Hand-over note after the visit to the genotyping lab.

They need a mini centrifuge that spins two microplates at once. Droplets collect under the film and on the well walls, and one short spin should bring them down before the plates go in the cycler. Their big centrifuge is two rooms away.

Plates: film-sealed, skirted 96-well PCR plates to ANSI/SLAS 1, 127.76 x 85.48 mm (±0.5), 15 to 21 mm high, up to 40 g filled. The volumes are small and cling in the wells, so a plate may be tipped on edge. They always spin a matched pair.

What they ask for:
- At least 350 x g at every well bottom, with full speed inside 20 s.
- At rest within 6 s of the user ending the run.
- No settings to make. A run is started and ended with one hand, and no push exceeds 15 N.
- It must not run with its cover open. They want to see that it has stopped, and the cover must stay open by itself while they load.
- Bench space 235 mm deep, not counting the lead, and 210 mm wide, and 210 mm under a shelf when closed. One person moves it about, so 2.5 kg at most.
- 230 V, 50 Hz, through the usual detachable lead (IEC 60320 C14 inlet), with a 5 x 20 fuse reachable from outside.
- About 50 runs a day of 15 to 30 s each, in rooms from 4 to 40 °C.
- Films do leak now and then. Drips must not reach live parts. The outside is wiped with a damp cloth.

Volume: 3,000 a year.

## Design

**Which way up the plates go**

The force must point at the well bottoms, and the bench allows 210 mm of width. Two plates lying flat on either side of a 15 mm hub put their corners at √(93² + 64²) = 113 mm, a 226 mm circle before any housing, and the liquid would go to the well sides. So the plates stand upright with their bottoms outward. On the long edge, with the plate's base 61 mm from the axis, the corners reach √(61² + 63.9²) = 88 mm. On the short edge they reach √(61² + 42.7²) = 74.5 mm. Disc edge, running gap and wall add about 20 mm to that radius, so the first makes a 218 mm wide unit and the second 190 mm. I take the short edge and pay with height.

The well bottoms nearest the axis then sit at about 59.7 mm. 350 x g there needs √(350 × 9.81 / 0.0597) = 240 rad/s, or 2,290 rpm. A small two-pole induction motor loaded to 2,500 rpm gives 417 x g, with no gearing or speed control.

**A motor between the plates**

A motor under the rotor is the obvious layout. Mine ends 65 mm above the bench, so the lower disc would have to rise from 30.5 to about 68 mm and the unit would grow to some 227 mm. The two bays leave 76 mm between them, so the 56 mm motor goes there, inside a bell moulded into the bottom disc, with 3 mm around it.

The rotor is two moulded discs joined by two folded aluminium chambers. The plate drops through a slot in the top disc, 86.3 mm wide for a plate of 85.98 at most. It stands on the bottom disc between ribs, and leans on the chamber's outer wall while it spins. A strip spring keeps it upright at rest. The shaft is 10 mm stainless steel, bored to fit the 5 mm motor shaft. A 686 ball bearing in the roof steadies its top. Two fixed mounts and a roof bearing would fight each other, so the motor sits on rubber grommets and leans into line.

An open top would show both bays at once but leave no roof for that bearing. I open the roof over one bay only. A knob on the shaft turns the second bay under the opening. It sits under the lid, so nobody can touch it while the lid is shut.

**One push starts it, one push ends it**

A start button beside a lid interlock means two actions. Here, shutting the lid is the start. Its tongue pushes a sliding bar down 5.8 mm behind the front wall, and that one stroke does three things:

- A keel on the bar takes up about 2 mm of free gap, then bends the brake arm down, so the felt pad leaves the bottom disc.
- Two springy fingers close two microswitches in series. They land on the switch cases after 4.3 mm and bend for the rest, which absorbs tolerances.
- The tongue passes a hook on an acetal leaf, which snaps into its window.

The front button moves the leaf 2 mm and the hook comes free. The brake arm and a small coil spring raise the bar and pop the lid, the switches open and the pad returns.

An electric brake would stop the rotor too, but needs power electronics and would not hold the bay still for loading. The pad does both. The arm is 15 x 0.4 mm spring strip, preset by 6 degrees, which is 3.6 mm at the pad: 3 × 15,200 × 3.6 / 38³ = 3 N. At a friction of 0.35 and 77 mm radius that is about 80 N mm. The loaded rotor is estimated at 1.1 g m², so it stops in 0.0011 × 262 / 0.08 = 3.6 s. With 1 mm worn off the felt the force falls to 2.2 N and the time rises to about 5 s.

**Where drips and air go**

The top disc has a radius of 79 mm, and the bottom disc's rim is 80.5 mm inside, so what drips off the one at standstill lands in the other. Liquid running down the front wall meets a hood on the sliding bar, which sheds it past the switches to three slots in the base. The board's tracks are underneath and its terminals stand under the bottom disc. The rotor draws air in beside the motor, through four holes in the bell, and out through eight slots along the walls.

**Making 3,000 a year**

The volume pays for injection moulds, and the plastic pieces carry seats, bosses and hooks that would otherwise be separate parts. The housing is flame-retardant ABS with 2.5 mm walls and 2 degrees of draft on the body. The lid is clear tinted polycarbonate, 2 mm thick, so the rotor can be seen. The discs are PC-ABS, the bottom one flame-retardant because it surrounds the motor. Their bores are cut after moulding to run true. Bar and latch are acetal, because they slide and flex.

Chambers, base plate and both strip springs are laser-cut and bent, which needs no tools of their own at this volume. The base is 1.5 mm galvanised steel: it takes the earth stud, clinched standoffs and snap-in mains parts. Shaft and knob insert are turned. Motor with thermal cut-out, bearing, switches, inlet, fuse holder, screws, feet and warning label are bought.

**Putting it together**

The base is filled first: feet, mains parts, motor on its grommets, board, brake arm and wiring. The rotor is built and bonded separately. The chambers alone set the top disc's height, so its E-clip has 0.8 mm of end play. The rotor is balanced, then set on the motor shaft. The housing receives its bearing, lid, hinge pins, keeper, button, latch group and label, goes down over the shaft, and is held by four screws from below. The knob comes last.

**Check against the brief**

- Plates: met for size. The bay is 23 mm deep for 21 mm, and a plate's upper end clears the roof by 3 mm. That the chambers' sockets and bonds bear 40 g plates, each pulling 148 N at full speed, isn't shown. They have to be worked out for 50 runs a day, and the rotor tested above full speed.
- 350 x g at every well: to be tested. The motor's rated 2,500 rpm gives 417 at the lowest, but the speed under real windage is a guess; it may fall to 2,290 rpm.
- Full speed in 20 s: to be tested. I estimate 13 s, with windage the doubtful part.
- At rest in 6 s: to be tested. 3.6 s new and 5 s worn both rest on the felt's friction.
- No settings: met. One hand, and pushes under 15 N: to be tested. Closing is about 8 N. At the button's height 18 × 70 / 145 = 9 N tips the machine back over its rear feet, and a leaf that bent over 27 mm below the button would take 12 N with a rigid root. So it bends over 36 mm, for 12 × (27 / 36)³ = 5 N, and nearer 4 N with a real root. The hook's grip on this softer leaf is to be tested.
- No running with the cover open: missed. The power is cut even if one switch fails, but the rotor still turns for up to 5 s after the lid is unlatched. One bar works both, so a bar stuck down would defeat both and hold the brake off. One switch must be worked by the lid itself, out of the drips' way. The hinge is the sheltered end, but there the lid's arms move only 9.3 × sin 3° = 0.5 mm as the lid springs ajar, too little to trip a switch surely. A place with more travel, and a way for the mains leads past the rotor, have to be worked out.
- Seeing it stop: met through the clear lid.
- Cover stays open: not surely. At 103 degrees only its weight holds it, about 0.04 N at the tab. A knock can close it, so the hinge needs a detent there.
- Size: met, 210 x 190 x 190 mm of 235 x 210 x 210. Mass: met, 1.87 kg of 2.5.
- Supply, inlet and fuse: met, with a 230 V motor, and a C14 inlet and 5 x 20 fuse holder in the rear panel.
- 50 runs a day at 4 to 40 °C: to be tested. Run without a pause in a normal room, I estimate the motor at 85 °C; a 40 °C room adds to that, with the cut-out as backstop.
- Drips: sheltered by the layout, to be tested. Mist or a flood is not kept out. Against mist the board must be coated and the lid switches sealed.
- Damp cloth: the plastics outside stand water. What seeps in round the button, through a 0.25 mm gap, and round the power switch's rocker is to be tested with the drips.

Some weak spots remain. Nothing locks the lid until standstill, so for a few seconds a hand can reach a rotor that held 38 J at full speed. A label under the button warns the user to wait until it is still, but a label holds nobody back. It needs a second catch that holds the lid ajar, with the motor off and the pad on, until a sensor finds the rotor still. The catch, its solenoid and electronics, and how the lid opens after a power cut have to be worked out. They add cost, and must fit in the 0.63 kg left. Nothing senses imbalance either. One 40 g plate alone pulls 0.040 × 0.054 × 262² = 148 N round an 18 N machine, so the matched pair is a rule, and a latching vibration switch must cut the motor by 1,000 rpm, at 148 × (1,000 / 2,500)² = 24 N. The machine already shuffles by then, so the switch's setting is to be found by test: it must keep the machine on the bench, yet let pass the snap of the lid and a matched pair at full speed. There is no timer, and the rotor comes out only with tools.

The model below doesn't have the lid's own switch, the second catch, the vibration switch, the hinge detent, or the coated board and sealed switches, and I won't release it until all of them are in.

design.py (build123d, millimetres) builds the pieces and their assembly, and ends with product, the parts list, where each made piece names the folder of its shop programs. Its other words: bodies: what moves as one, the first standing still; joins: how the copies of a body hold; joints: a tree, each at 0 in the pose drawn; after: joints that move first; holds_by: the pair that keeps a setting, or hand, or load; loose: taken away before the rest moves; flexible: thin and springy; stops: copies that meet at the end of a range; followers: pushed along until they touch; springs: their two ends; cables: drawn only; order: each copy with the way it comes from, and how far; show: about six seconds of the product at work; prop: only held or worked on; flexes: a piece that bends as the hinge; bends: pressed aside as the other moves; limbs: a latch, tab or flap that bends as part of its piece; yearly: how many are made in a year; spec: the ratings, loads, sizes and flows of such a product. Part 1 of 2:

FILE: design.py
"""Mini centrifuge for two microplates. The rotor turns about z; the button is at -x, the mains inlet at +x."""
import math
from functools import cache

from build123d import *


UP, DOWN = (Align.CENTER, Align.CENTER, Align.MIN), (Align.CENTER, Align.CENTER, Align.MAX)
SIDES = (1, -1)

# Housing. An outline is four arcs: front apex, front corner, point on the side, rear corner, rear apex.
WALL, DRAFT = 2.5, 2
SKIRT_Z, DECK_Z, ROOF_Z = 3.5, 166, 170
BODY = (-94, (-79.5, 58.5), (0, 88), (71, 71), 88)  # at the roof
SKIRT = (-114.5, (-111.5, 40), (0, 95), (87, 73), 95.5)  # at its rim
SHOULDER_R, SHOULDER_Z, SHOULDER_SLOPE = 100, 44.5, 25  # the shoulder is a cone about the rotor's axis
FLAT_X = -93.3  # flat strip down the front, at the roof
OPENING_X, OPENING_W, NOTCH_X, NOTCH_W = (-68, -35), 95, (-80, -22), 32
BUTTON_Z, BUTTON_D, BUTTON_OUT, BUTTON_TRAVEL = 145.5, 10.5, 3, 2
BUTTON_HOLE = BUTTON_D + 0.5
LABEL, LABEL_T, LABEL_Z = 22, 0.2, 123  # warning label, on the flat strip under the button
BASE_SCREWS = [(x, s * y) for x, y in ((-94, 45), (79.5, 67)) for s in SIDES]
BOSS_D, PILOT_D = 6, 2.3  # bosses for 2.9 tapping screws

# Lid, as it lies when shut
LID_WALL, LID_TOP, LID_LIP, LID_LEAN, LID_SLOPE = 2, 188.5, 2.5, 8, 38
LID = (-90.5, (-76.5, 56.5), (-32, 49.3), (16, 38))  # front apex, front corner, point on the side, rear corner
RECESS = (-105, (-95, 59.1), *LID[2:])  # the lid's outline, run out through the front wall
CROWN = [(-3, LID_TOP), (-42, 183.5), (-78, 175.5), (-86, 172.5), (-92, 167.5)]  # two arcs down the middle
TAB_X, TAB_ROOT, TAB_TIP = -97.5, 23, 16
TONGUE_X, TONGUE_T, TONGUE_W, TONGUE_Z, CATCH_Z, WINDOW_H = -90.3, 1.8, 13, 158, 160, 4.5
HINGE_X, ARM_Y, ARM_T, ARM_R, NECK_R = 22.5, 21.8, 2.8, 9.3, 5
PIN_D, PIN_HOLE, PIN_L, PIN_Y = 3, 3.2, 16, 10  # hinge pins
KEEPER_Z, KEEPER_T, KEEPER_SCREWS = 160.5, 2, [(29, s * 10) for s in SIDES]
LID_AJAR, LID_OPEN = 3, 103.4  # degrees from shut: unlatched, and with its ridge on the roof

# Sliding bar and latch, in the frame of the front wall's inner face
BAR_X, BAR_T, BAR_W, STEM_W, BAR_TRAVEL = 0.3, 2.5, 20, 12, 6
KEEL_X, KEEL_T, BRAKE_GAP = 10, 2, 2  # the keel meets the brake arm close to the pad; the gap is left for tolerances and wear
HOOD_X, HOOD_T, HOOD_Y, HOOD_Z, HOOD_FALL = (-4.7, 7), (1.2, 2.4), 36, 39.4, 5  # drip hood: front and rear edge, half span, ridge, degrees
FINGER_T, NOSE, NOSE_GAP = 2, 1.5, 4.3  # a finger presses each switch until its nose lands on the case, then bends
LATCH_X, LATCH_T, LATCH_FOOT, LEAF_W, LEAF_ROOT, HOOK, HOOK_PLAY = 3.1, 2.8, 79, 8, 109, 2, 0.5
EAR_Z, EAR_L, EAR_W, EAR_T, EAR_HOLE, LATCH_SCREWS = 157.5, 7, 13.4, 3, 3.3, [(-85.5, s * 17) for s in SIDES]
SPRING_D, SPRING_WIRE, SPRING_L, SPRING_FREE, SPRING_COILS, SPRING_Z = 5, 0.4, 15, 18, 10, 84

# Rotor: two bays for an SBS plate (ANSI/SLAS 1) that stands on its short edge
PLATE_L, PLATE_W, PLATE_H = 127.76, 85.48, 15.5
BAY_W, BAY_IN, BAY_OUT = 86.3, 38, 61
DISC_R, TOP_R, DISC_T, DISC_Z, TOP_Z, RIM_T, RIM_H = 82, 79, 2, 30.5, 144.5, 1.5, 7  # what drips off the top disc falls inside the lower rim
BAY_Z, UNDER_Z = DISC_Z + DISC_T, TOP_Z - DISC_T
CHAMBER_T, CHAMBER_W, CHAMBER_LIP, CHAMBER_H, SOCKET_H = 1.2, 89, 8, UNDER_Z - BAY_Z, 6
BELL_R, BELL_Z, HUB_D, HUB_Z, TOP_HUB_Z = 31, 65, 15, (72, 98), (132, 150.5)
BELL_VENTS, BELL_VENT_D, BELL_VENT_R = 4, 9, 22
SHAFT_D, SHAFT_Z, JOURNAL_D, JOURNAL_PLAY, JOURNAL_Z = 10, 71, 6, 0.02, 157.5
SPIGOT_D, SPIGOT_Z, SHAFT_TOP = 4, 168, 180  # carries the knob
SOCKET_DEPTH, SET_SCREW_D, SET_SCREW_Z, SET_SCREW_HOLE, CROSS_PIN_D, CROSS_PIN_Z = 17, 2.5, 81, 3, 2.5, 93
GROOVE_D, GROOVE_W, GROOVE_Z = 8, 1.1, TOP_HUB_Z[1] + 0.8  # the chambers alone set the top disc's height, so its E-clip has end play
BEARING_D, BEARING_H = 13, 5  # 686
KNOB_Z, KNOB_H, KNOB_D, KNOB_SKIRT, KNOB_FLUTES = 167, 17.5, 14.5, 16.5, 10
INSERT_D, INSERT_Z, INSERT_H, KNOB_SCREW_Z, KNOB_HOLE = 10, 2, 12, 7, 3.3  # from the knob's foot

# Springs of strip: corners of the middle plane in x and z, and degrees of preload
STRIP_T, STRIP_R = 0.4, 1.6
CLIP_W, CLIP_TIP, CLIP_LAND = 16, 7, 3  # it tapers between its bends, so that its own mass bends it little while it spins
CLIP_Z, CLIP_FREE, CLIP_HOLE, CLIP_SCREWS = UNDER_Z - 6, -3, 3.2, [(26, s * 4.5) for s in SIDES]  # free, its bend is more open
CLIP = [(22, CLIP_Z - 0.2), (33.5, CLIP_Z - 0.2), (45.4, 92), (43.5, 87)]
BRAKE_W, BRAKE_Z, BRAKE_FREE, BRAKE_HOLE, BRAKE_SCREWS = 15, 22, 6, 3.4, [(-36, s * 4) for s in SIDES]
PAD_X, PAD, PAD_SQUEEZE = -77, (8, 14, 4), 0.2  # far out on the arm, so that all of it leaves the disc
PAD_Z = DISC_Z - PAD[2] + PAD_SQUEEZE
BRAKE = [(-32, BRAKE_Z + 0.2), (-43, BRAKE_Z + 0.2), (-51, PAD_Z - 0.2), (-89, PAD_Z - 0.2)]

# Base and electrics
BASE_Z, BASE_T = 6, 1.5
FLOOR_Z = BASE_Z + BASE_T
PANEL_X, PANEL_W, PANEL_TOP = 88.5, 90, 32
INLET_Y, INLET_CUT, ROCKER_Y, ROCKER_Z, ROCKER_CUT = -25, (27.5, 20), 27, 19.5, (19.2, 13)
INLET_Z = FLOOR_Z + INLET_CUT[1] / 2
INLET_PINS = [(-7, -2), (7, -2), (0, 2)]  # IEC 60320 C14, seen from outside: live at the left, neutral at the right, earth above
FUSE_Y, FUSE_Z, FUSE_HOLE, FUSE_FLATS = 3, ROCKER_Z, 13, 12
FOOT_D, FEET = 20, [(x, s * y) for x, y in ((-68, 56), (62, 62)) for s in SIDES]
VENT, OUTLET_R, OUTLETS, OUTLET_STEP = (22, 3), 84, 4, 18  # the rotor draws air in beside the motor and drives it out along the walls
VENTS, DRAINS = [(x, y) for x in (-9, -3, 3, 9) for y in (-40, 40)], [(-103, -20), (-103, 20), (-90, 0)]
WIRE_CLIPS = [(36, 58), (-30, 58)]
MOTOR_AMPS, LOCK3_T, LOCK4_T, RING_T, NUT_T = 0.32, 0.8, 0.9, 0.75, 3.2  # running current; thickness of lock washers, ring terminal and nut
EARTH, EARTH_Z = (30, -42), (FLOOR_Z, FLOOR_Z + RING_T + LOCK4_T + NUT_T)  # the inlet's earth under a nut of its own, the motor's above it
GROMMET_D, GROMMET_HOLE, GROMMET_BORE, GROMMET_FLANGE, GROMMET_SET = 12, 8, 5, 1.8, 1.5  # flanges free, and as the shoulder screws squeeze them
MOTOR_Z = FLOOR_Z + GROMMET_SET  # on its grommets the motor leans into line with the roof bearing
MOTOR_D, MOTOR_SHELL, MOTOR_TOP, MOTOR_SHAFT, MOTOR_THREAD, MOTOR_SCREWS = 56, 48, 65, 5, 7, [(0, s * 14) for s in SIDES]
BOARD_Z, BOARD_T, BOARD_SCREWS = 14, 1.6, [(-80, 30), (-80, -30), (-61, 0)]
BOARD = [(-56, 34), (-98.5, 34), (-98.5, 9), (-82, 9)]  # one half; notched under the sliding bar, for what runs down it
SWITCH_X, SWITCH_Y, SWITCH_H, SWITCH_PINS, SWITCH_PIVOT = -94.3, 22, 10.2, (-8, 0.8, 8), (-8.6, 10.5)
TERMINAL_X, TERMINAL_Y, TERMINAL_PITCH = -62, 19, 5.08  # sheltered by the bottom disc

# Inside the power switch, from the panel's face: a sprung plunger in the rocker tips the contact blade over centre
ROCKER_R, ROCKER_UNDER, ROCKER_PIVOT, ROCKER_TILT = 8.3, 2, 1, 10  # rocker and blade tilt so far to either side
PLUNGER_D, PLUNGER_L, PLUNGER_PLAY, PLUNGER_TRAVEL, SLEEVE_D, SLEEVE_L = 2.5, 4.5, 0.1, 0.6, 4.2, 8.3
SNAP_D, SNAP_WIRE, SNAP_FREE, SNAP_RATE = 2.4, 0.35, 8, 2.2
BLADE_PIVOT, BLADE_X, BLADE_T, HORN_W = -9.5, (-4, 6), 0.5, 0.6
POLE_X, POLE_T, POLE_W = 7, 0.8, 4.8  # the middle terminal carries the blade, the outer one the fixed contact


def tan(degrees):
    return math.tan(math.radians(degrees))


def mirrored(points):
    return [*points, *[(x, -y) for x, y in reversed(points)]]


FRONT = Pos(FLAT_X + WALL - ROOF_Z * tan(DRAFT), 0, 0) * Rot(0, DRAFT, 0)
AJAR = Pos(HINGE_X, 0, DECK_Z) * Rot(0, LID_AJAR, 0) * Pos(-HINGE_X, 0, -DECK_Z)


def up_the_wall(z, x=0):
    """Height in the front wall's frame of the point at level z, x behind the wall."""
    return z / math.cos(math.radians(DRAFT)) + x * tan(DRAFT)


def outline(arcs, inset=0):
    front, corner, side, heel, *back = arcs
    with BuildSketch() as plan:
        with BuildLine():
            flank = ThreePointArc(corner, side, heel)
            mirror(flank, about=Plane.XZ)
            ThreePointArc(corner, (front, 0), (corner[0], -corner[1]))
            if back:
                ThreePointArc(heel, (back[0], 0), (heel[0], -heel[1]))
            else:
                Line(heel, (heel[0], -heel[1]))
        make_face()
        if inset:
            offset(amount=-inset, kind=Kind.INTERSECTION)
    return plan.sketch


def skirt_plan(inset):
    with BuildSketch() as plan:
        add(outline(SKIRT, inset))
        fillet(plan.vertices().group_by(Axis.X)[0], 14 - inset)
        fillet(plan.vertices().group_by(Axis.X)[-1], 6 - inset)
    return plan.sketch


def upright(part):
    return [edge for edge in part.edges() if abs(edge.tangent_at(0.5).Z) > 0.9]


def drafted(plan, foot, top, angle, at):
    """A prism that narrows upward by angle, and has the plan's size at height at."""
    with BuildPart() as prism:
        with BuildSketch(Plane.XY.offset(foot)):
            add(plan)
        extrude(amount=top - foot)
        draft(prism.faces() - prism.faces().filter_by(Plane.XY), Plane.XY.offset(at), angle)
    return prism.part


@cache
def housing_form(inset):
    """The housing's outside (0), or the surface that lies so far inside it."""
    deck, roof = DECK_Z - inset, ROOF_Z - inset
    with BuildPart() as floor:
        add(drafted(outline(BODY, -0.1 - 2 * inset), deck - 3, deck, DRAFT, ROOF_Z))
        fillet(floor.edges().group_by(Axis.Z)[-1], 1.5)
    with BuildPart() as recess:  # for the lid
        add(drafted(outline(RECESS, -0.6 - 0.7 * inset), deck - 2, roof, -20, deck))
        fillet(upright(recess), 2)
        with Locations((0, 0, roof)):
            Box(250, 150, 4, align=UP)
        if not inset:
            fillet(recess.faces().filter_by(Plane.XY).group_by(Axis.Z)[1][0].inner_wires()[0].edges(), 1)
        add(floor.part, mode=Mode.SUBTRACT)
    with BuildPart() as skirt:
        add(drafted(skirt_plan(inset), SKIRT_Z, 60, 1, SKIRT_Z))
        apex = SHOULDER_Z + SHOULDER_R * tan(SHOULDER_SLOPE) - inset / math.cos(math.radians(SHOULDER_SLOPE))
        Cone(apex / tan(SHOULDER_SLOPE), 0, apex, align=UP, mode=Mode.INTERSECT)
        if not inset:
            fillet([edge for edge in skirt.edges() if 20 < edge.center().Z < 55 and edge not in upright(skirt)], 1.5)
    with BuildPart() as form:
        add(drafted(outline(BODY, inset), 30, roof, DRAFT, ROOF_Z))
        if not inset:
            fillet(upright(form), 3)
            fillet(form.edges().group_by(Axis.Z)[-1], 2)
        add(recess.part, mode=Mode.SUBTRACT)
        split(bisect_by=Plane(FRONT * Pos(inset - WALL, 0, 0) * Rot(0, 90, 0)))
        add(skirt.part)
    return form.part


def rear_notch():  # for inlet and power switch
    with BuildPart() as notch:
        with BuildSketch(Plane.YZ.offset(PANEL_X)) as section:
            Trapezoid(PANEL_W - 3, PANEL_TOP - 1, 87, align=(Align.CENTER, Align.MIN))
            fillet(section.vertices().group_by(Axis.Y)[-1], 2)
        extrude(amount=40)
    return notch.part


def make_housing():
    ceiling, hinge_foot = ROOF_Z - WALL, DECK_Z - PIN_D / 2
    with BuildPart() as housing:
        add(housing_form(0))
        add(housing_form(WALL), mode=Mode.SUBTRACT)
        for x, y in BASE_SCREWS:
            top = SHOULDER_Z - (math.hypot(x, y) - SHOULDER_R) * tan(SHOULDER_SLOPE)
            with BuildPart():
                with Locations((x, y, FLOOR_Z)):
                    Cone(3.5, 3.85, top - FLOOR_Z + 1, align=UP)
                add(housing_form(WALL / 2), mode=Mode.INTERSECT)
            with Locations((x, y, FLOOR_Z)):
                Cone(1.5, 1.3, top - FLOOR_Z - 3, align=UP, mode=Mode.SUBTRACT)
        add(drafted(skirt_plan(WALL / 2), SKIRT_Z, FLOOR_Z, 1, SKIRT_Z), mode=Mode.SUBTRACT)  # rebate for the base plate
        add(rear_notch(), mode=Mode.SUBTRACT)
        with Locations((0, 0, DECK_Z - WALL)):  # the 686 bearing is bonded into this seat
            Cone(8.7, 8.8, BEARING_H, align=DOWN)
            Cylinder((BEARING_D + 0.15) / 2, BEARING_H, align=DOWN, mode=Mode.SUBTRACT)
            Cylinder(5.25, WALL, align=UP, mode=Mode.SUBTRACT)
        for places, foot, top in ((LATCH_SCREWS, EAR_Z, DECK_Z - WALL), (KEEPER_SCREWS, KEEPER_Z, ceiling)):
            with Locations(*[(x, y, foot) for x, y in places]):
                Cone(BOSS_D / 2, BOSS_D / 2 + 0.1, top - foot, align=UP)
                Cylinder(PILOT_D / 2, top + 1 - foot, align=UP, mode=Mode.SUBTRACT)
        pins = [(HINGE_X, s * (PIN_Y + PIN_L / 2)) for s in SIDES]
        with BuildSketch(Plane.XY.offset(ceiling)):  # saddles for the hinge pins
            with Locations(*[(x - 0.5, y + math.copysign(1, y)) for x, y in pins]):
                Rectangle(PIN_D + 4.5, PIN_L + 2)
            with Locations(*pins):
                Rectangle(PIN_D + 0.1, PIN_L + 0.4, mode=Mode.SUBTRACT)
        extrude(amount=hinge_foot - ceiling)
        with BuildSketch(Plane.XY.offset(hinge_foot - 2)):  # slots for the lid's arms
            with Locations(*[(HINGE_X - ARM_R - 0.5, s * ARM_Y) for s in SIDES]):
                Rectangle(ARM_R + 4, ARM_T + 0.7, align=(Align.MIN, Align.CENTER))
        extrude(amount=10, taper=1, mode=Mode.SUBTRACT)
        with BuildSketch(Plane.XY.offset(DECK_Z)) as opening:  # loading opening with notches for thumb and finger
            front, rear = ([(x, OPENING_W / 2), (x, NOTCH_W / 2), (notch, NOTCH_W / 5)] for x, notch in zip(OPENING_X, NOTCH_X))
            Polygon(*mirrored(rear[::-1] + front), align=None)
            fillet([v for v in opening.vertices() if abs(v.Y) < NOTCH_W], 7)
            fillet([v for v in opening.vertices() if abs(v.Y) > NOTCH_W], 2)
        extrude(amount=-WALL, mode=Mode.SUBTRACT)
        deck = housing.faces().filter_by(Plane.XY).filter_by_position(Axis.Z, DECK_Z - 0.1, DECK_Z + 0.1).sort_by(SortBy.AREA)[-1]
        fillet(deck.inner_wires().sort_by(SortBy.LENGTH)[-1].edges(), 1)
        with Locations(FRONT * Pos(0, 0, DECK_Z)):  # slot for the lid's tongue
            Box(LATCH_X + 0.1, TONGUE_W + 1, 8, align=(Align.MIN, Align.CENTER, Align.CENTER), mode=Mode.SUBTRACT)
        with Locations(Pos(FLAT_X, 0, BUTTON_Z) * Rot(0, 90, 0)):
            Cylinder(BUTTON_HOLE / 2, 8, mode=Mode.SUBTRACT)
    return housing.part


@cache
def lid_form(inset):
    """The lid's dome: its outside (0), or the surface that lies so far inside it."""
    apex, corner, side, heel = LID
    front, flank = ThreePointArc(corner, (apex, 0), (corner[0], -corner[1])), ThreePointArc(corner, side, heel)
    middle = front.arc_center.X
    with BuildPart() as dome:
        add(drafted(outline(LID, inset), DECK_Z, LID_TOP + 1, LID_LEAN, DECK_Z))
        with BuildSketch(Plane.XZ):  # the crown falls evenly to the front rim
            with BuildLine():
                crown = [(x + inset * k, z - inset * math.sqrt(1 - k * k)) for (x, z), k in zip(CROWN, (0, 0.2, 0.3, 0.5, 0.7))]
                ThreePointArc(*crown[:3])
                ThreePointArc(*crown[2:])
                Polyline(crown[-1], (crown[-1][0], DECK_Z - 5), (middle, DECK_Z - 5), (middle, crown[0][1]), crown[0])
            make_face()
        revolve(axis=Axis((middle, 0, 0), (0, 0, 1)), mode=Mode.INTERSECT)
        foot = flank.radius + (LID_LIP + 5) / tan(LID_SLOPE) - inset / math.sin(math.radians(LID_SLOPE))
        for s in SIDES:  # side facets
            with Locations((flank.arc_center.X, s * flank.arc_center.Y, DECK_Z - 5)):
                Cone(foot, foot - 30 / tan(LID_SLOPE), 30, align=UP, mode=Mode.INTERSECT)
    return dome.part


def arm_blade():
    """The drafted slab that an arm of the lid lies in."""
    with BuildSketch() as plan:
        Rectangle(3 * HINGE_X, ARM_T)
    return drafted(plan.sketch, DECK_Z - 11, DECK_Z + 9, -0.7, DECK_Z + 9)


def make_lid():
    rear, rib = LID[3][0], HINGE_X - ARM_R
    with BuildPart() as lid:
        with BuildSketch(Plane.XY.offset(DECK_Z)) as tab:
            Polygon(*mirrored([(LID[0] + 2.5, TAB_ROOT / 2), (TAB_X, TAB_TIP / 2)]), align=None)
            fillet(tab.vertices().group_by(Axis.X)[0], 3)
        extrude(amount=LID_LIP, taper=2)
        fillet(lid.edges().group_by(Axis.Z)[-1].sort_by(Axis.X)[:-1], 0.8)
        add(lid_form(0))
        add(lid_form(LID_WALL), mode=Mode.SUBTRACT)
        with BuildSketch(Plane.XY.offset(DECK_Z)):  # tongue, with the window that the hook enters
            with Locations((TONGUE_X + TONGUE_T / 2, 0)):
                Rectangle(TONGUE_T, TONGUE_W)
        extrude(amount=TONGUE_Z - DECK_Z, taper=0.6)
        chamfer(lid.edges().group_by(Axis.Z)[0].filter_by(Axis.X), 0.8)  # lead-in
        with Locations((TONGUE_X, 0, CATCH_Z)):
            Box(6, LEAF_W, WINDOW_H, align=UP, mode=Mode.SUBTRACT)
        with BuildPart(mode=Mode.PRIVATE) as arm:  # goose neck
            with BuildSketch(Plane.XZ) as neck:
                with Locations((HINGE_X, DECK_Z)):
                    Circle(ARM_R)
                    Circle(NECK_R, mode=Mode.SUBTRACT)
                    Rectangle(2 * PIN_D, ARM_R - 1, align=(Align.CENTER, Align.MAX))
                    with Locations((PIN_D, 0)):
                        Rectangle(20, 20, align=(Align.MAX, Align.MAX), mode=Mode.INTERSECT)
                    Circle(PIN_D)
                    Circle(PIN_HOLE / 2, mode=Mode.SUBTRACT)
                fillet(neck.vertices().sort_by_distance((HINGE_X - PIN_D, DECK_Z - NECK_R))[0], 0.8)
                Polygon((rib, DECK_Z), (rear - 1, DECK_Z), (rear - 2, DECK_Z + 8), (rib - 0.1, DECK_Z + 8), align=None)
            extrude(amount=ARM_T / 2, both=True)
            add(arm_blade(), mode=Mode.INTERSECT)
        with Locations(*[(0, s * ARM_Y) for s in SIDES]):
            add(arm.part)
    return lid.part


def make_keeper():  # holds both hinge pins in their saddles
    with BuildPart() as keeper:
        with BuildSketch(Plane.XY.offset(KEEPER_Z)):
            with Locations((HINGE_X - 2, 0)):
                RectangleRounded(12.5, 38, 1, align=(Align.MIN, Align.CENTER))
            with Locations(*KEEPER_SCREWS):
                Circle(1.6, mode=Mode.SUBTRACT)
        extrude(amount=-KEEPER_T)
        for length, top in ((36, DECK_Z - PIN_D / 2 - 0.2), (2 * PIN_Y - 0.4, DECK_Z + 1)):  # a rib under the pins, higher between them
            with BuildSketch(Plane.XY.offset(KEEPER_Z)):
                with Locations((HINGE_X, 0)):
                    Rectangle(1.8, length)
            extrude(amount=top - KEEPER_Z, taper=1)
    return keeper.part


def make_button():
    """Along z: the flange seats on z = 0 and the face points down."""
    r, face, flange = BUTTON_D / 2, -WALL - BUTTON_OUT, LATCH_X - BUTTON_TRAVEL
    with BuildPart() as button:
        with BuildSketch(Plane.XZ) as section:
            Polygon((0, face), (r - 0.1, face), (r, 0), (r + 1, 0), (r + 1, flange), (r - 1.4, flange), (r - 1.6, face + 1.8),
                    (1.2, face + 1.8), (1, LATCH_X), (0, LATCH_X), align=None)
            fillet(section.vertices().group_by(Axis.Y)[0].sort_by(Axis.X)[-1], 1)
            fillet(section.vertices().filter_by_position(Axis.Y, face + 1.5, face + 2), 0.5)
        revolve(axis=Axis.Z)
    return button.part


SEAT_X = (BAR_X + BAR_T + LATCH_X) / 2  # the spring lies half in the bar and half in the latch
EAR_HOLES = [(FRONT.inverse() * Pos(x, y, EAR_Z - EAR_T / 2)).position for x, y in LATCH_SCREWS]
NOSE_Z, FINGER_Y = up_the_wall(BOARD_Z + BOARD_T + SWITCH_H + NOSE_GAP, BAR_X + BAR_T), SWITCH_Y + 11
FINGER_Z = NOSE_Z + NOSE + 2  # underside of a finger's root


def make_bar():
    back, stem, fork, tip = BAR_X + BAR_T, STEM_W / 2, BUTTON_D / 2 + 1.5, NOSE_Z + NOSE
    tongue = (AJAR * Pos(TONGUE_X + TONGUE_T, 0, TONGUE_Z)).position.Z
    top, shoulder, foot = up_the_wall(tongue, back), up_the_wall(DECK_Z - WALL, BAR_X), up_the_wall(PAD_Z + BRAKE_GAP, KEEL_X)
    with BuildPart() as bar:
        for x, thick, ridge in zip(HOOD_X, HOOD_T, (HOOD_Z + 0.15, HOOD_Z)):  # the hood sheds what runs down the wall past switches and board
            eave = ridge - HOOD_Y * tan(HOOD_FALL)
            with BuildSketch(Plane.YZ.offset(x)):
                Polygon((0, ridge), (HOOD_Y, eave), (HOOD_Y, eave + thick), (0, ridge + thick), (-HOOD_Y, eave + thick), (-HOOD_Y, eave), align=None)
        loft(ruled=True)
        with Locations((back, 0, HOOD_Z)):
            Box(KEEL_X, STEM_W, 10, align=(Align.MIN, Align.CENTER, Align.CENTER), mode=Mode.SUBTRACT)
        with BuildSketch(Plane.YZ.offset(BAR_X)) as plan:
            Polygon((0, foot), (stem, foot), (stem, LATCH_FOOT - 8), (BAR_W / 2, LATCH_FOOT - 2), (BAR_W / 2, shoulder),
                    (TONGUE_W / 2, shoulder), (TONGUE_W / 2, top), (LEAF_W / 2, top), (LEAF_W / 2, shoulder - 4), (fork, shoulder - 4),
                    (fork, BUTTON_Z - 9), (0, BUTTON_Z - 9), align=None)
            Polygon((stem, FINGER_Z), (FINGER_Y - 6, tip), (FINGER_Y - 3, tip), (FINGER_Y - 3, NOSE_Z), (FINGER_Y, NOSE_Z),
                    (FINGER_Y, tip + FINGER_T), (FINGER_Y - 6, tip + FINGER_T), (stem, FINGER_Z + FINGER_T), align=None)
            fillet(plan.vertices().sort_by_distance((stem, FINGER_Z + FINGER_T / 2))[:2], 0.8)
            mirror(about=Plane.YZ)
            with Locations((0, SPRING_Z + SPRING_L)):
                Rectangle(SPRING_D + 0.8, SPRING_L + 6, align=(Align.CENTER, Align.MAX), mode=Mode.SUBTRACT)
        extrude(amount=BAR_T)
        with BuildSketch(Plane.YZ.offset(back)):  # keel
            with Locations((0, foot)):
                Rectangle(KEEL_T, LATCH_FOOT - 3 - foot, align=(Align.CENTER, Align.MIN))
        extrude(amount=KEEL_X - back, taper=1)
        with Locations((SEAT_X, 0, SPRING_Z + SPRING_L)):  # the spring's upper seat and peg
            Box(SPRING_D, SPRING_D, 2.5, align=UP)
            Box(2, 2, 2, align=DOWN)
    return bar.part


def make_latch():  # guides the bar, and carries the hook on a leaf
    half, top = BAR_W / 2 + 0.3, up_the_wall(EAR_Z, LATCH_X) - 0.1
    catch, tip = up_the_wall(CATCH_Z + HOOK_PLAY, LATCH_X - HOOK), up_the_wall(DECK_Z - WALL - 0.3, LATCH_X)
    with BuildPart(mode=Mode.PRIVATE) as ears:
        for x, y in LATCH_SCREWS:
            with Locations((x, y, EAR_Z)):
                Box(EAR_L, EAR_W, EAR_T, align=DOWN)
            with BuildSketch(Plane.XZ.offset(-math.copysign(half + 1, y))):  # gusset
                with Locations((x, EAR_Z - EAR_T)):
                    Polygon((EAR_L / 2, 0), (-1, 0), (-1, -14), align=None)
            extrude(amount=1, both=True)
    with BuildPart() as latch:
        with BuildSketch(Plane.YZ.offset(LATCH_X)):
            with Locations((0, LATCH_FOOT)):
                Rectangle(2 * half + 4, top - LATCH_FOOT, align=(Align.CENTER, Align.MIN))
                Rectangle(LEAF_W, tip - LATCH_FOOT, align=(Align.CENTER, Align.MIN))
            with Locations(*[(s * (LEAF_W / 2 + 0.6), LEAF_ROOT + 30) for s in SIDES]):
                SlotOverall(60, 1.2, rotation=90, mode=Mode.SUBTRACT)
            with Locations((0, SPRING_Z)):
                Rectangle(SPRING_D + 0.8, SPRING_L + 5, align=(Align.CENTER, Align.MIN), mode=Mode.SUBTRACT)
        extrude(amount=LATCH_T)
        with BuildSketch(Plane.YZ.offset(LATCH_X)):  # rails
            with Locations(*[(s * (half + 1), LATCH_FOOT) for s in SIDES]):
                Rectangle(2, top - LATCH_FOOT, align=(Align.CENTER, Align.MIN))
        extrude(amount=0.2 - LATCH_X)
        with BuildSketch(Plane.XZ):  # hook, with a ramp for the tongue
            Polygon((LATCH_X - HOOK, catch), (LATCH_X, catch), (LATCH_X, tip), (LATCH_X - HOOK, catch + 0.5), align=None)
        extrude(amount=LEAF_W / 2 - 0.7, both=True)
        with Locations((SEAT_X, 0, SPRING_Z)):  # the spring's lower seat and peg
            Box(SPRING_D, SPRING_D, 2.5, align=DOWN)
            Box(2, 2, 2, align=UP)
        add(FRONT.inverse() * ears.part)
        with Locations(*EAR_HOLES):
            Hole(EAR_HOLE / 2, 2 * EAR_T)
    return latch.part


def make_tube(outside, bore, length):
    with BuildPart() as tube:
        Cylinder(outside / 2, length, align=UP)
        Hole(bore / 2)
    return tube.part


def chamber_plan(grow):
    """Both chambers seen from above, their outside grown by so much."""
    with BuildSketch() as plan:
        with PolarLocations((BAY_IN + BAY_OUT) / 2, 2):
            RectangleRounded(BAY_OUT - BAY_IN + 2 * (CHAMBER_T + grow), CHAMBER_W + 2 * (CHAMBER_T + grow), 2 * CHAMBER_T + grow)
    return plan.sketch


def make_tray(r):
    """What both discs share: a plate under z = 0, with a rim and two sockets for the chambers on it."""
    with BuildPart() as tray:
        add([drafted(plan, 0, SOCKET_H, 1, 0) for plan in chamber_plan(2).faces()])
        with BuildSketch(Plane.XZ) as section:
            Polygon((0, -DISC_T), (r, -DISC_T), (r, 0), (r - 0.1, RIM_H), (r - RIM_T + 0.1, RIM_H), (r - RIM_T, 0), (0, 0), align=None)
            fillet(section.vertices().sort_by_distance((r - RIM_T, 0))[0], 0.6)
        revolve(axis=Axis.Z)
        # A socket's foot locates its chamber; above, it opens for the epoxy
        add([drafted(plan, 0, SOCKET_H, -2, 0) for plan in chamber_plan(0.05).faces()], mode=Mode.SUBTRACT)
    return tray.part


def across(z, start=0):
    """A frame on the rotor's axis at height z, whose own z points to -y."""
    return Pos(0, -start, z) * Rot(90, 0, 0)


def make_bottom_disc(drilled=True):
    hub = HUB_D / 2
    with BuildPart() as disc:
        with BuildSketch(Plane.XY.offset(BAY_Z)):  # ribs that centre the plates by their SBS flange, with a lead-in
            with GridLocations(BAY_IN + BAY_OUT, BAY_W + 1.2, 2, 2):
                Rectangle(BAY_OUT - BAY_IN - 1.6, 1.2)
        extrude(amount=RIM_H, taper=0.6)
        chamfer(disc.edges().group_by(Axis.Z)[-1].filter_by_position(Axis.Y, -BAY_W / 2 - 0.2, BAY_W / 2 + 0.2), 0.5)
        with Locations((0, 0, BAY_Z)):
            add(make_tray(DISC_R))
        with BuildSketch(Plane.XZ):  # bell over the motor
            Polygon((0, BAY_Z), (BELL_R + DISC_T + 0.6, BAY_Z), (BELL_R + DISC_T, BELL_Z + 1.7), (hub + 0.2, HUB_Z[0] + 4.8), (hub, HUB_Z[1]), (0, HUB_Z[1]), align=None)
        revolve(axis=Axis.Z)
        with BuildPart():  # gussets round the hub
            with BuildSketch(Plane.XY.offset(BELL_Z)):
                with PolarLocations(0, 2, 45, 180):
                    Rectangle(2 * BELL_R, 2)
            extrude(amount=HUB_Z[1] - BELL_Z, taper=0.6)
            with Locations((0, 0, BELL_Z)):
                Cone(BELL_R - 2, hub - 1, 24, align=UP, mode=Mode.INTERSECT)
        with BuildSketch(Plane.XZ) as hollow:
            Polygon((0, DISC_Z), (BELL_R + 0.6, DISC_Z), (BELL_R, BELL_Z), (hub + 0.1, HUB_Z[0] + 2.2), (hub, HUB_Z[0]), (0, HUB_Z[0]), align=None)
            fillet(hollow.vertices().filter_by_position(Axis.Y, BELL_Z, HUB_Z[1]).filter_by_position(Axis.X, hub + 0.05, DISC_R), 1)
        revolve(axis=Axis.Z, mode=Mode.SUBTRACT)
        with Locations((0, 0, BELL_Z)), PolarLocations(BELL_VENT_R, BELL_VENTS):  # the motor's cooling air leaves here
            Cylinder(BELL_VENT_D / 2, HUB_Z[1] - BELL_Z, align=UP, mode=Mode.SUBTRACT)
        if drilled:
            Hole(SHAFT_D / 2, ROOF_Z)
            with Locations(across(CROSS_PIN_Z)):
                Cylinder(CROSS_PIN_D / 2, 2 * HUB_D, mode=Mode.SUBTRACT)
            with Locations(across(SET_SCREW_Z)):
                Cylinder(SET_SCREW_HOLE / 2, HUB_D, align=UP, mode=Mode.SUBTRACT)
    return disc.part


def make_top_disc(drilled=True):
    hub, (foot, top) = HUB_D / 2, TOP_HUB_Z
    with BuildPart() as disc:
        with Locations(Pos(0, 0, UNDER_Z) * Rot(180, 0, 0)):
            add(make_tray(TOP_R))
        with BuildSketch(Plane.XY.offset(UNDER_Z)):  # ribs
            Rectangle(1.4, 2 * TOP_R - RIM_T)
        extrude(amount=-SOCKET_H, taper=1)
        with BuildSketch(Plane.XZ):
            Polygon((0, foot), (hub, foot), (hub + 0.2, TOP_Z), (hub, top), (0, top), align=None)
        revolve(axis=Axis.Z)
        fillet(disc.edges().filter_by(GeomType.CIRCLE).filter_by_position(Axis.Z, TOP_Z - 0.1, TOP_Z + 0.1).sort_by(SortBy.RADIUS)[0], 1)
        if drilled:
            Hole(SHAFT_D / 2, ROOF_Z)
        with Locations(*[(s * x, y, CLIP_Z) for x, y in CLIP_SCREWS for s in SIDES]):
            Cone(BOSS_D / 2, BOSS_D / 2 + 0.1, UNDER_Z - CLIP_Z, align=UP)
            Cone(PILOT_D / 2 + 0.05, PILOT_D / 2 - 0.05, UNDER_Z - CLIP_Z + 0.7, align=UP, mode=Mode.SUBTRACT)
        with BuildSketch(Plane.XY.offset(UNDER_Z)):  # slots with a lead-in
            with PolarLocations((BAY_IN + BAY_OUT) / 2, 2):
                RectangleRounded(BAY_OUT - BAY_IN, BAY_W, 0.5)
        extrude(amount=DISC_T, mode=Mode.SUBTRACT)
        chamfer(disc.edges(Select.LAST).group_by(Axis.Z)[-1], 0.8)
    return disc.part


def make_chamber():
    with BuildPart() as chamber:
        with BuildSketch(Plane.XY.offset(BAY_Z)):
            add(chamber_plan(0))
            add(chamber_plan(-CHAMBER_T), mode=Mode.SUBTRACT)
            Rectangle(2 * BAY_IN + 2, CHAMBER_W - 2 * CHAMBER_LIP, mode=Mode.SUBTRACT)
            split(bisect_by=Plane.YZ)
        extrude(amount=CHAMBER_H)
    return chamber.part


def strip(corners, width):
    with BuildPart() as bent:
        with BuildSketch(Plane.XZ):
            for side in (Side.LEFT, Side.RIGHT):
                with BuildLine():
                    FilletPolyline(*corners, radius=STRIP_R + STRIP_T / 2)
                    offset(amount=STRIP_T / 2, side=side)
                make_face()
        extrude(amount=width / 2, both=True)
    return bent.part


def make_spring_arm():  # keeps the plate against the chamber's outer wall
    _, root, knee, end = (z for _, z in CLIP)
    with BuildPart() as arm:
        add(strip(CLIP, CLIP_W))
        with BuildSketch(Plane.YZ):
            Polygon((CLIP_W / 2, root - CLIP_LAND), (CLIP_TIP / 2, knee + CLIP_LAND), (CLIP_TIP / 2, end - 1), (CLIP_W, end - 1), align=None)
            mirror(about=Plane.YZ)
        extrude(amount=BAY_OUT, mode=Mode.SUBTRACT)
        with Locations(*[(x, y, CLIP_Z) for x, y in CLIP_SCREWS]):
            Hole(CLIP_HOLE / 2)
    return arm.part


def make_brake_arm():
    with BuildPart() as arm:
        add(strip(BRAKE, BRAKE_W))
        with Locations(*[(x, y, BRAKE_Z) for x, y in BRAKE_SCREWS]):
            Hole(BRAKE_HOLE / 2)
    return arm.part


def make_pad():
    with BuildPart() as pad:
        with BuildSketch():
            RectangleRounded(*PAD[:2], 1)
        extrude(amount=PAD[2])
    return pad.part


def make_shaft():
    bore, r, journal, spigot = MOTOR_SHAFT / 2, SHAFT_D / 2, (JOURNAL_D - JOURNAL_PLAY) / 2, (SPIGOT_D - JOURNAL_PLAY) / 2
    drilled = SHAFT_Z + SOCKET_DEPTH
    with BuildPart() as shaft:
        with BuildSketch(Plane.XZ):
            Polygon((bore, SHAFT_Z), (r - 0.5, SHAFT_Z), (r, SHAFT_Z + 0.5), (r, GROOVE_Z), (GROOVE_D / 2, GROOVE_Z),
                    (GROOVE_D / 2, GROOVE_Z + GROOVE_W), (r, GROOVE_Z + GROOVE_W), (r, JOURNAL_Z - 0.5), (r - 0.5, JOURNAL_Z), (journal, JOURNAL_Z),
                    (journal, SPIGOT_Z - 0.5), (journal - 0.5, SPIGOT_Z), (spigot, SPIGOT_Z), (spigot, SHAFT_TOP - 0.5), (spigot - 0.5, SHAFT_TOP),
                    (0, SHAFT_TOP), (0, drilled + bore / tan(59)), (bore, drilled), align=None)
        revolve(axis=Axis.Z)
        with Locations(across(CROSS_PIN_Z)):
            Cylinder(CROSS_PIN_D / 2, 2 * SHAFT_D, mode=Mode.SUBTRACT)
        with Locations(across(SET_SCREW_Z)):  # M2.5
            Cylinder(SET_SCREW_D / 2, SHAFT_D, align=UP, mode=Mode.SUBTRACT)
    return shaft.part


def make_insert():  # knurled
    with BuildPart() as insert:
        with Locations((0, 0, INSERT_Z)):
            Cylinder(INSERT_D / 2, INSERT_H, align=UP)
        chamfer(insert.edges().group_by(Axis.Z)[-1], 0.5)
        Hole(SPIGOT_D / 2, KNOB_H)
        with Locations(across(KNOB_SCREW_Z)):  # M3
            Cylinder(1.5, INSERT_D, align=UP, mode=Mode.SUBTRACT)
    return insert.part


def make_knob():
    r, skirt = KNOB_D / 2, 3
    with BuildPart() as knob:
        with BuildSketch(Plane.XZ) as section:
            Polygon((0, 0), (KNOB_SKIRT / 2, 0), (KNOB_SKIRT / 2 - 0.1, skirt), (r, skirt + 0.7), (r - 0.6, KNOB_H), (0, KNOB_H), align=None)
            fillet(section.vertices().group_by(Axis.Y)[-1].sort_by(Axis.X)[-1], 0.7)
        revolve(axis=Axis.Z)
        with Locations((0, 0, skirt + 1)), PolarLocations(r + 2, KNOB_FLUTES):
            Cone(2.4, 3, KNOB_H - skirt, align=UP, mode=Mode.SUBTRACT)
        with Locations((0, 0, KNOB_H)):  # pointer
            Box(r, 0.8, 0.6, align=(Align.MAX, Align.CENTER, Align.CENTER), mode=Mode.SUBTRACT)
        add(make_insert(), mode=Mode.SUBTRACT)  # moulded in
        Cylinder(SPIGOT_D / 2, INSERT_Z + INSERT_H, align=UP, mode=Mode.SUBTRACT)
        Cone(INSERT_D / 2 - 0.8, INSERT_D / 2 - 1, INSERT_Z, align=UP, mode=Mode.SUBTRACT)
        with Locations(across(KNOB_SCREW_Z)):
            Cylinder(KNOB_HOLE / 2, KNOB_D, align=UP, mode=Mode.SUBTRACT)
    return knob.part


def base_plan():
    """The flat floor of the base plate, up to the bend of its rear panel."""
    with BuildSketch() as plan:
        add(skirt_plan(WALL / 2 + 0.35))
        with Locations((PANEL_X - 2 * BASE_T, 0)):
            Rectangle(20, PANEL_W, align=(Align.MIN, Align.CENTER), mode=Mode.SUBTRACT)
        with Locations(*[(PANEL_X - 2 * BASE_T + 8, s * (PANEL_W / 2 + 1)) for s in SIDES]):  # reliefs
            SlotOverall(20, 2, mode=Mode.SUBTRACT)
        for places, d in ((MOTOR_SCREWS, GROMMET_HOLE), (BOARD_SCREWS + BRAKE_SCREWS, 4.2), (BASE_SCREWS + [EARTH], 4)):
            with Locations(*places):
                Circle(d / 2, mode=Mode.SUBTRACT)
        with Locations(*VENTS, *DRAINS):
            SlotOverall(*VENT, rotation=90, mode=Mode.SUBTRACT)
        for s in SIDES:
            with PolarLocations(OUTLET_R, OUTLETS, 90 * s - OUTLET_STEP * (OUTLETS - 1) / 2, OUTLET_STEP * OUTLETS):
                SlotOverall(*VENT, rotation=90, mode=Mode.SUBTRACT)
    return plan.sketch


def fuse_cut(play=0):
    """The fuse holder's hole, with two flats against turning."""
    with BuildSketch() as cut:
        Circle((FUSE_HOLE - play) / 2)
        Rectangle(FUSE_FLATS - play, 2 * FUSE_HOLE, mode=Mode.INTERSECT)
    return cut.sketch


def make_base():
    root = PANEL_X - 2 * BASE_T
    with BuildPart() as base:
        with BuildSketch(Plane.XZ):  # rear panel
            with Locations((root, FLOOR_Z + BASE_T)):
                Circle(2 * BASE_T)
                Circle(BASE_T, mode=Mode.SUBTRACT)
                Rectangle(5, 5, align=(Align.MIN, Align.MAX), mode=Mode.INTERSECT)
            with Locations((PANEL_X, FLOOR_Z + BASE_T)):
                Rectangle(BASE_T, PANEL_TOP - FLOOR_Z - BASE_T, align=(Align.MAX, Align.MIN))
        extrude(amount=PANEL_W / 2, both=True)
        with BuildSketch(Plane.YZ.offset(root)):
            with Locations((INLET_Y, INLET_Z - BASE_T)):  # IEC 60320 C14 snap-in cut-out, run through the bend
                Rectangle(INLET_CUT[0], INLET_CUT[1] + 2 * BASE_T)
            with Locations((ROCKER_Y, ROCKER_Z)):
                Rectangle(*ROCKER_CUT)
            with Locations((FUSE_Y, FUSE_Z)):
                add(fuse_cut())
        extrude(amount=5, mode=Mode.SUBTRACT)
        with BuildSketch(Plane.XY.offset(BASE_Z)):
            add(base_plan())
        extrude(amount=BASE_T)
    return base.part


def make_board():
    with BuildPart() as board:
        with BuildSketch() as plan:
            Polygon(*mirrored(BOARD), align=None)
            fillet(plan.vertices(), 1)
            with Locations(*BOARD_SCREWS):
                Circle(1.6, mode=Mode.SUBTRACT)
            with Locations(*[(SWITCH_X, s * (SWITCH_Y + pin)) for pin in SWITCH_PINS for s in SIDES]):
                Circle(0.75, mode=Mode.SUBTRACT)
        extrude(amount=BOARD_T)
    return board.part


# Bought parts, by their outsides and mounting faces
def make_motor():
    with BuildPart() as motor:
        with Locations((0, 0, MOTOR_Z)):
            Cylinder(MOTOR_SHELL / 2, MOTOR_TOP - MOTOR_Z, align=UP)
        fillet(motor.edges().group_by(Axis.Z)[-1], 3)
        with Locations((0, 0, (MOTOR_Z + MOTOR_TOP) / 2)):
            Cylinder(MOTOR_D / 2, 28)
        with Locations((0, 0, MOTOR_TOP)):
            Cylinder(4.03, MOTOR_TOP - MOTOR_Z - 5, align=DOWN, mode=Mode.SUBTRACT)
        with Locations(*[(x, y, MOTOR_Z) for x, y in MOTOR_SCREWS]):  # M4
            Cylinder(2, 9, align=UP, mode=Mode.SUBTRACT)
        with Locations(Pos(0, 0, MOTOR_Z + 7) * Rot(0, 0, 215) * Pos(MOTOR_SHELL / 2, 0, 0)):  # outlet of the leads
            Box(6, 10, 6)
    return motor.part


def make_motor_shaft():
    with BuildPart() as shaft:
        with Locations((0, 0, SHAFT_Z)):
            Cylinder(4, SHAFT_Z - MOTOR_Z - 5, align=DOWN)
            Cylinder(MOTOR_SHAFT / 2 - 0.005, SOCKET_DEPTH - 2, align=UP)
        with Locations((0, 0.5 - MOTOR_SHAFT / 2, SHAFT_Z + 4)):  # flat for the set screw
            Box(MOTOR_SHAFT, 1, SOCKET_DEPTH, align=(Align.CENTER, Align.MAX, Align.MIN), mode=Mode.SUBTRACT)
    return shaft.part


def make_grommet():
    """Drawn free, with the sheet's underside on z = 0."""
    with BuildPart() as grommet:
        with Locations((0, 0, -GROMMET_FLANGE), (0, 0, BASE_T)):
            Cylinder(GROMMET_D / 2, GROMMET_FLANGE, align=UP)
        fillet(grommet.edges().filter_by(GeomType.CIRCLE), 0.7)
        Cylinder(GROMMET_HOLE / 2, BASE_T, align=UP)
        Hole(GROMMET_BORE / 2)
    return grommet.part


def make_shoulder_screw():
    """M4, with the shoulder's end on z = 0."""
    shoulder, head = BASE_T + 2 * GROMMET_SET, 1.5
    with BuildPart() as screw:
        Cylinder(2, MOTOR_THREAD, align=DOWN)
        chamfer(screw.edges().group_by(Axis.Z)[0], 0.4)
        Cylinder(GROMMET_BORE / 2, shoulder, align=UP)
        with Locations((0, 0, shoulder)):
            Cylinder(5, head, align=UP)
        with BuildSketch(Plane.XY.offset(shoulder + head)):
            RegularPolygon(1.25, 6, major_radius=False)
        extrude(amount=-2, mode=Mode.SUBTRACT)
    return screw.part


def make_switch():
    """Subminiature microswitch standing on z = 0, its lever's hinge at -x."""
    with BuildPart() as case:
        Box(19.8, 6.4, SWITCH_H, align=UP)
        with Locations(*[(x, 0, 0) for x in SWITCH_PINS]):
            Box(0.5, 1.2, 3.5, align=DOWN)
        with Locations(Pos(SWITCH_PIVOT[0], 0, SWITCH_PIVOT[1]) * Rot(90, 0, 0)):
            Cylinder(0.65, 3.8, mode=Mode.SUBTRACT)
        with Locations((-2.5, 0, SWITCH_H)):
            Box(2.9, 2.1, 2.8, align=DOWN, mode=Mode.SUBTRACT)
    return case.part


def make_switch_lever():
    with BuildPart() as lever:
        with Locations(Pos(SWITCH_PIVOT[0], 0, SWITCH_PIVOT[1]) * Rot(0, -12.5, 0)):
            Cylinder(0.6, 3.6, rotation=(90, 0, 0))
            Box(16, 3.6, 0.3, align=(Align.MIN, Align.CENTER, Align.CENTER))
        with Locations((-2.5, 0, 9.2)):
            Cylinder(1, 2.55, align=UP)
    return lever.part


def make_inlet():
    """IEC 60320 C14, snap-in; the flange seats on z = 0."""
    width, height = INLET_CUT
    with BuildPart() as inlet:
        with BuildSketch():
            RectangleRounded(31, 24, 2)
        extrude(amount=3)
        with BuildSketch():
            RectangleRounded(width - 0.4, height - 0.4, 2.3)
        extrude(amount=-16)
        with BuildSketch(Plane.XY.offset(3)):
            Polygon((-12.3, -8.3), (12.3, -8.3), (12.3, 3.3), (7.3, 8.3), (-7.3, 8.3), (-12.3, 3.3), align=None)
        extrude(amount=-16.5, mode=Mode.SUBTRACT)
        with Locations(*[(x, y, -16) for x, y in INLET_PINS]):
            Box(2, 4, 17.5, align=UP)
            Box(0.8, 6.3, 8, align=DOWN)
        with BuildSketch(Plane.XZ):
            Polygon((width / 2 - 0.5, -BASE_T - 7), (width / 2 + 1, -BASE_T - 0.1), (width / 2 - 0.5, -BASE_T - 0.1), align=None)
            mirror(about=Plane.YZ)
        extrude(amount=4, both=True)
    return inlet.part

def make_fuse_holder():
    """Snap-in, with a slotted cap; the flange seats on z = 0."""
    with BuildPart() as holder:
        Cylinder(7.5, 2.5, align=UP)
        Cylinder(5, 4.5, align=UP)
        with Locations((0, 0, 4.5)):
            Box(7, 1.2, 1.5, align=DOWN, mode=Mode.SUBTRACT)
        extrude(fuse_cut(0.3), amount=-28)
        with Locations((-3.5, 0, -28), (3.5, 0, -28)):
            Box(0.8, 4.8, 7, align=DOWN)
        with BuildSketch(Plane.XZ):
            Polygon((FUSE_FLATS / 2 - 0.5, -BASE_T - 7), (FUSE_FLATS / 2 + 0.7, -BASE_T - 0.1), (FUSE_FLATS / 2 - 0.5, -BASE_T - 0.1), align=None)
            mirror(about=Plane.YZ)
        extrude(amount=2, both=True)
    return holder.part


TILT_SIN, TILT_COS, BLADE_TOP = math.sin(math.radians(ROCKER_TILT)), math.cos(math.radians(ROCKER_TILT)), POLE_T / 2 + BLADE_T
PLUNGER_REACH = ((ROCKER_PIVOT - BLADE_PIVOT) * TILT_COS - BLADE_TOP - PLUNGER_D / 2) / math.cos(math.radians(2 * ROCKER_TILT))  # to its nose's centre
SNAP_L = PLUNGER_REACH + PLUNGER_D / 2 - PLUNGER_L


def make_rocker_case():
    length, width = ROCKER_CUT
    floor = BLADE_PIVOT + POLE_T / 2 * TILT_COS - BLADE_X[1] * TILT_SIN  # off, the blade's end lies on the floor
    contact = BLADE_PIVOT + BLADE_TOP * TILT_COS + BLADE_X[1] * TILT_SIN  # on, it meets the fixed contact
    stop = ROCKER_PIVOT - ROCKER_UNDER * TILT_COS - math.sqrt(ROCKER_R ** 2 - ROCKER_UNDER ** 2) * TILT_SIN
    with BuildPart() as case:
        Box(21, 15, 2, align=UP)
        Box(length - 0.3, width - 0.3, 12.5, align=DOWN)
        with BuildSketch(Plane.XZ):
            Polygon((length / 2 - 0.2, -8), (length / 2 + 0.55, -2.9), (length / 2 - 0.2, -0.8), align=None)
            mirror(about=Plane.YZ)
        extrude(amount=2.9, both=True)
        with Locations((0, 0, floor)):
            Box(length - 2.3, width - 1.7, 15, align=UP, mode=Mode.SUBTRACT)
            with GridLocations(length - 3.3, width - 2.7, 2, 2):  # corner posts stop the rocker's pressed end
                Box(2, 2, stop - floor, align=UP)
        with Locations((0, 0, ROCKER_PIVOT)):
            Cylinder(0.65, width - 0.8, rotation=(90, 0, 0), mode=Mode.SUBTRACT)
        with Locations((0, 0, -12.5), (POLE_X, 0, -12.5)):
            Box(POLE_T, POLE_W, 7.5, align=DOWN)
        with BuildSketch(Plane.XZ):  # a round edge under the blade, and the contact over its end; the brass terminals are one with the case
            with Locations((0, floor)):
                SlotCenterToCenter(2 * (BLADE_PIVOT - floor), POLE_T, rotation=90)
            with Locations((POLE_X + POLE_T / 2, contact)):
                Rectangle(POLE_T, contact - floor, align=(Align.MAX, Align.MAX))
                Rectangle(2.5, POLE_T, align=(Align.MAX, Align.MIN))
        extrude(amount=POLE_W / 2, both=True)
        with Locations(*[(0, s * (POLE_W - HORN_W) / 2, BLADE_PIVOT) for s in SIDES]):  # horns that locate the blade
            Box(POLE_T, HORN_W, BLADE_TOP + 0.2, align=UP)
    return case.part


def make_rocker():
    with BuildPart() as rocker:
        with BuildSketch(Plane.XZ):
            Circle(ROCKER_R)
            Polygon((0, 1.3), (-ROCKER_R, 2.8), (-ROCKER_R, -ROCKER_UNDER), (ROCKER_R, -ROCKER_UNDER), (ROCKER_R, 2.8), align=None, mode=Mode.INTERSECT)
        extrude(amount=5.5, both=True)
        Cylinder(0.6, ROCKER_CUT[1] - 0.9, rotation=(90, 0, 0))
        Cylinder(SLEEVE_D / 2, SLEEVE_L, align=DOWN)  # holds spring and plunger
        Cylinder((PLUNGER_D + PLUNGER_PLAY) / 2, SLEEVE_L, align=DOWN, mode=Mode.SUBTRACT)
    return rocker.part


def make_plunger():
    """The spring seats on z = 0 and the round nose points down."""
    r = PLUNGER_D / 2
    with BuildPart() as plunger:
        Cylinder(r, PLUNGER_L - r, align=DOWN)
        with Locations((0, 0, r - PLUNGER_L)):
            Sphere(r)
    return plunger.part


def make_contact_blade():
    """It rocks about y on the middle terminal, whose horns stand in its notches."""
    tail, end = BLADE_X
    with BuildPart() as blade:
        with BuildSketch(Plane.XY.offset(POLE_T / 2)):
            with Locations((tail, 0)):
                Rectangle(end - tail, POLE_W, align=(Align.MIN, Align.CENTER))
            with Locations(*[(0, s * POLE_W / 2) for s in SIDES]):
                Rectangle(POLE_T + 0.4, 2 * HORN_W + 0.2, mode=Mode.SUBTRACT)
        extrude(amount=BLADE_T)
    return blade.part


def make_plate():
    """Skirted 96-well PCR plate (SBS plate, wells 96), its base on z = 0; the sealing film is not drawn."""
    with BuildPart() as plate:
        for length, width, height, mode in ((PLATE_L, PLATE_W, 2.41, Mode.ADD), (124, 82, PLATE_H, Mode.ADD), (121.6, 79.6, PLATE_H - 1, Mode.SUBTRACT)):
            with BuildSketch():
                RectangleRounded(length, width, 3)
            extrude(amount=height, mode=mode)
        with Locations((0, 0, PLATE_H)), GridLocations(9, 9, 12, 8):
            Cone(1.3, 3.1, PLATE_H - 1, align=DOWN)
            Cone(1, 2.75, PLATE_H - 1.5, align=DOWN, mode=Mode.SUBTRACT)
    return plate.part


def make_screw(d, length, head, high, pointed=False):
    """Pan head with a cross recess; a tapping screw is pointed."""
    tip, lead = (0.1 * d, 0.8 * d) if pointed else (0.38 * d, 0.12 * d)
    with BuildPart() as screw:
        with BuildSketch(Plane.XZ) as section:
            Polygon((0, -length), (tip, -length), (d / 2, lead - length), (d / 2, 0), (head / 2, 0), (head / 2, high), (0, high), align=None)
            fillet(section.vertices().group_by(Axis.Y)[-1].sort_by(Axis.X)[-1], high / 2)
        revolve(axis=Axis.Z)
        with Locations((0, 0, high)), PolarLocations(0, 2, angular_range=180):
            Box(d, d / 4, high * 0.6, align=DOWN, mode=Mode.SUBTRACT)
    return screw.part


def make_set_screw(d, length):
    with BuildPart() as screw:
        Cylinder(d / 2, length, align=DOWN)
        chamfer(screw.edges().group_by(Axis.Z)[0], 0.12 * d)
        with BuildSketch():
            RegularPolygon(d / 4, 6, major_radius=False)
        extrude(amount=-1.6, mode=Mode.SUBTRACT)
    return screw.part


def make_pin(d, length):
    with BuildPart() as pin:
        Cylinder(d / 2, length, align=UP)
        chamfer(pin.edges().filter_by(GeomType.CIRCLE), d / 10)
    return pin.part


def make_e_clip():
    with BuildPart() as clip:
        with BuildSketch():
            Circle(GROOVE_D)
            Circle(GROOVE_D / 2, mode=Mode.SUBTRACT)
            Rectangle(2 * GROOVE_D, 6.5, align=(Align.MIN, Align.CENTER), mode=Mode.SUBTRACT)
        extrude(amount=1)
    return clip.part


def make_nut():
    with BuildPart() as nut:
        with BuildSketch():
            RegularPolygon(3.5, 6, major_radius=False)
            Circle(2, mode=Mode.SUBTRACT)
        extrude(amount=NUT_T)
    return nut.part


def make_ring_terminal():
    with BuildPart() as terminal:
        with BuildSketch():
            Circle(4)
            Rectangle(8, 2.8, align=(Align.MIN, Align.CENTER))
            Circle(2.15, mode=Mode.SUBTRACT)
        extrude(amount=RING_T)
        with Locations(Pos(7, 0, 2.15) * Rot(0, 90, 0)):
            Cylinder(2.1, 10, align=UP)
    return terminal.part


def make_wire_clip():
    with BuildPart() as clip:
        Box(14, 14, 6, align=UP)
        with Locations((0, 2, 1.5)):
            Box(14, 14, 3, align=UP, mode=Mode.SUBTRACT)
    return clip.part


def make_foot():
    with BuildPart() as foot:
        Cone(0.42 * FOOT_D, FOOT_D / 2, BASE_Z, align=DOWN)
    return foot.part


def make_label():
    with BuildPart() as label:
        with BuildSketch():
            RectangleRounded(LABEL, LABEL, 2)
        extrude(amount=LABEL_T)
    return label.part


BELOW = Rot(180, 0, 0)  # a screw that is driven upward
HALVES = [Rot(0, 0, 180), Rot(0, 0, 0)]  # the bay under the opening, and the one behind
SWITCHES = [Pos(SWITCH_X, s * SWITCH_Y, BOARD_Z + BOARD_T) * Rot(0, 0, 90 * s) for s in SIDES]
INLET, FUSE, ROCKER = (Location(Plane((PANEL_X, y, z), (0, 1, 0), (1, 0, 0))) for y, z in ((INLET_Y, INLET_Z), (FUSE_Y, FUSE_Z), (ROCKER_Y, ROCKER_Z)))
ROCKER_OFF = ROCKER * Pos(0, 0, ROCKER_PIVOT) * Rot(0, -ROCKER_TILT, 0)
PLUNGER, BLADE = ROCKER_OFF * Pos(0, 0, -SNAP_L), ROCKER * Pos(0, 0, BLADE_PIVOT) * Rot(0, ROCKER_TILT, 0)
IN_BAY = Location(Plane((BAY_OUT, 0, BAY_Z + PLATE_L / 2), (0, 0, 1), (-1, 0, 0)))

if __name__ == "__main__":
    chamber, spring_arm, plate, switch, lever = make_chamber(), make_spring_arm(), make_plate(), make_switch(), make_switch_lever()
    hinge_pin, ring_terminal, foot, wire_clip = make_pin(PIN_D, PIN_L), make_ring_terminal(), make_foot(), make_wire_clip()
    short_standoff, long_standoff = make_tube(4.2, 3, BOARD_Z - BASE_Z), make_tube(4.2, 3, BRAKE_Z - BASE_Z)
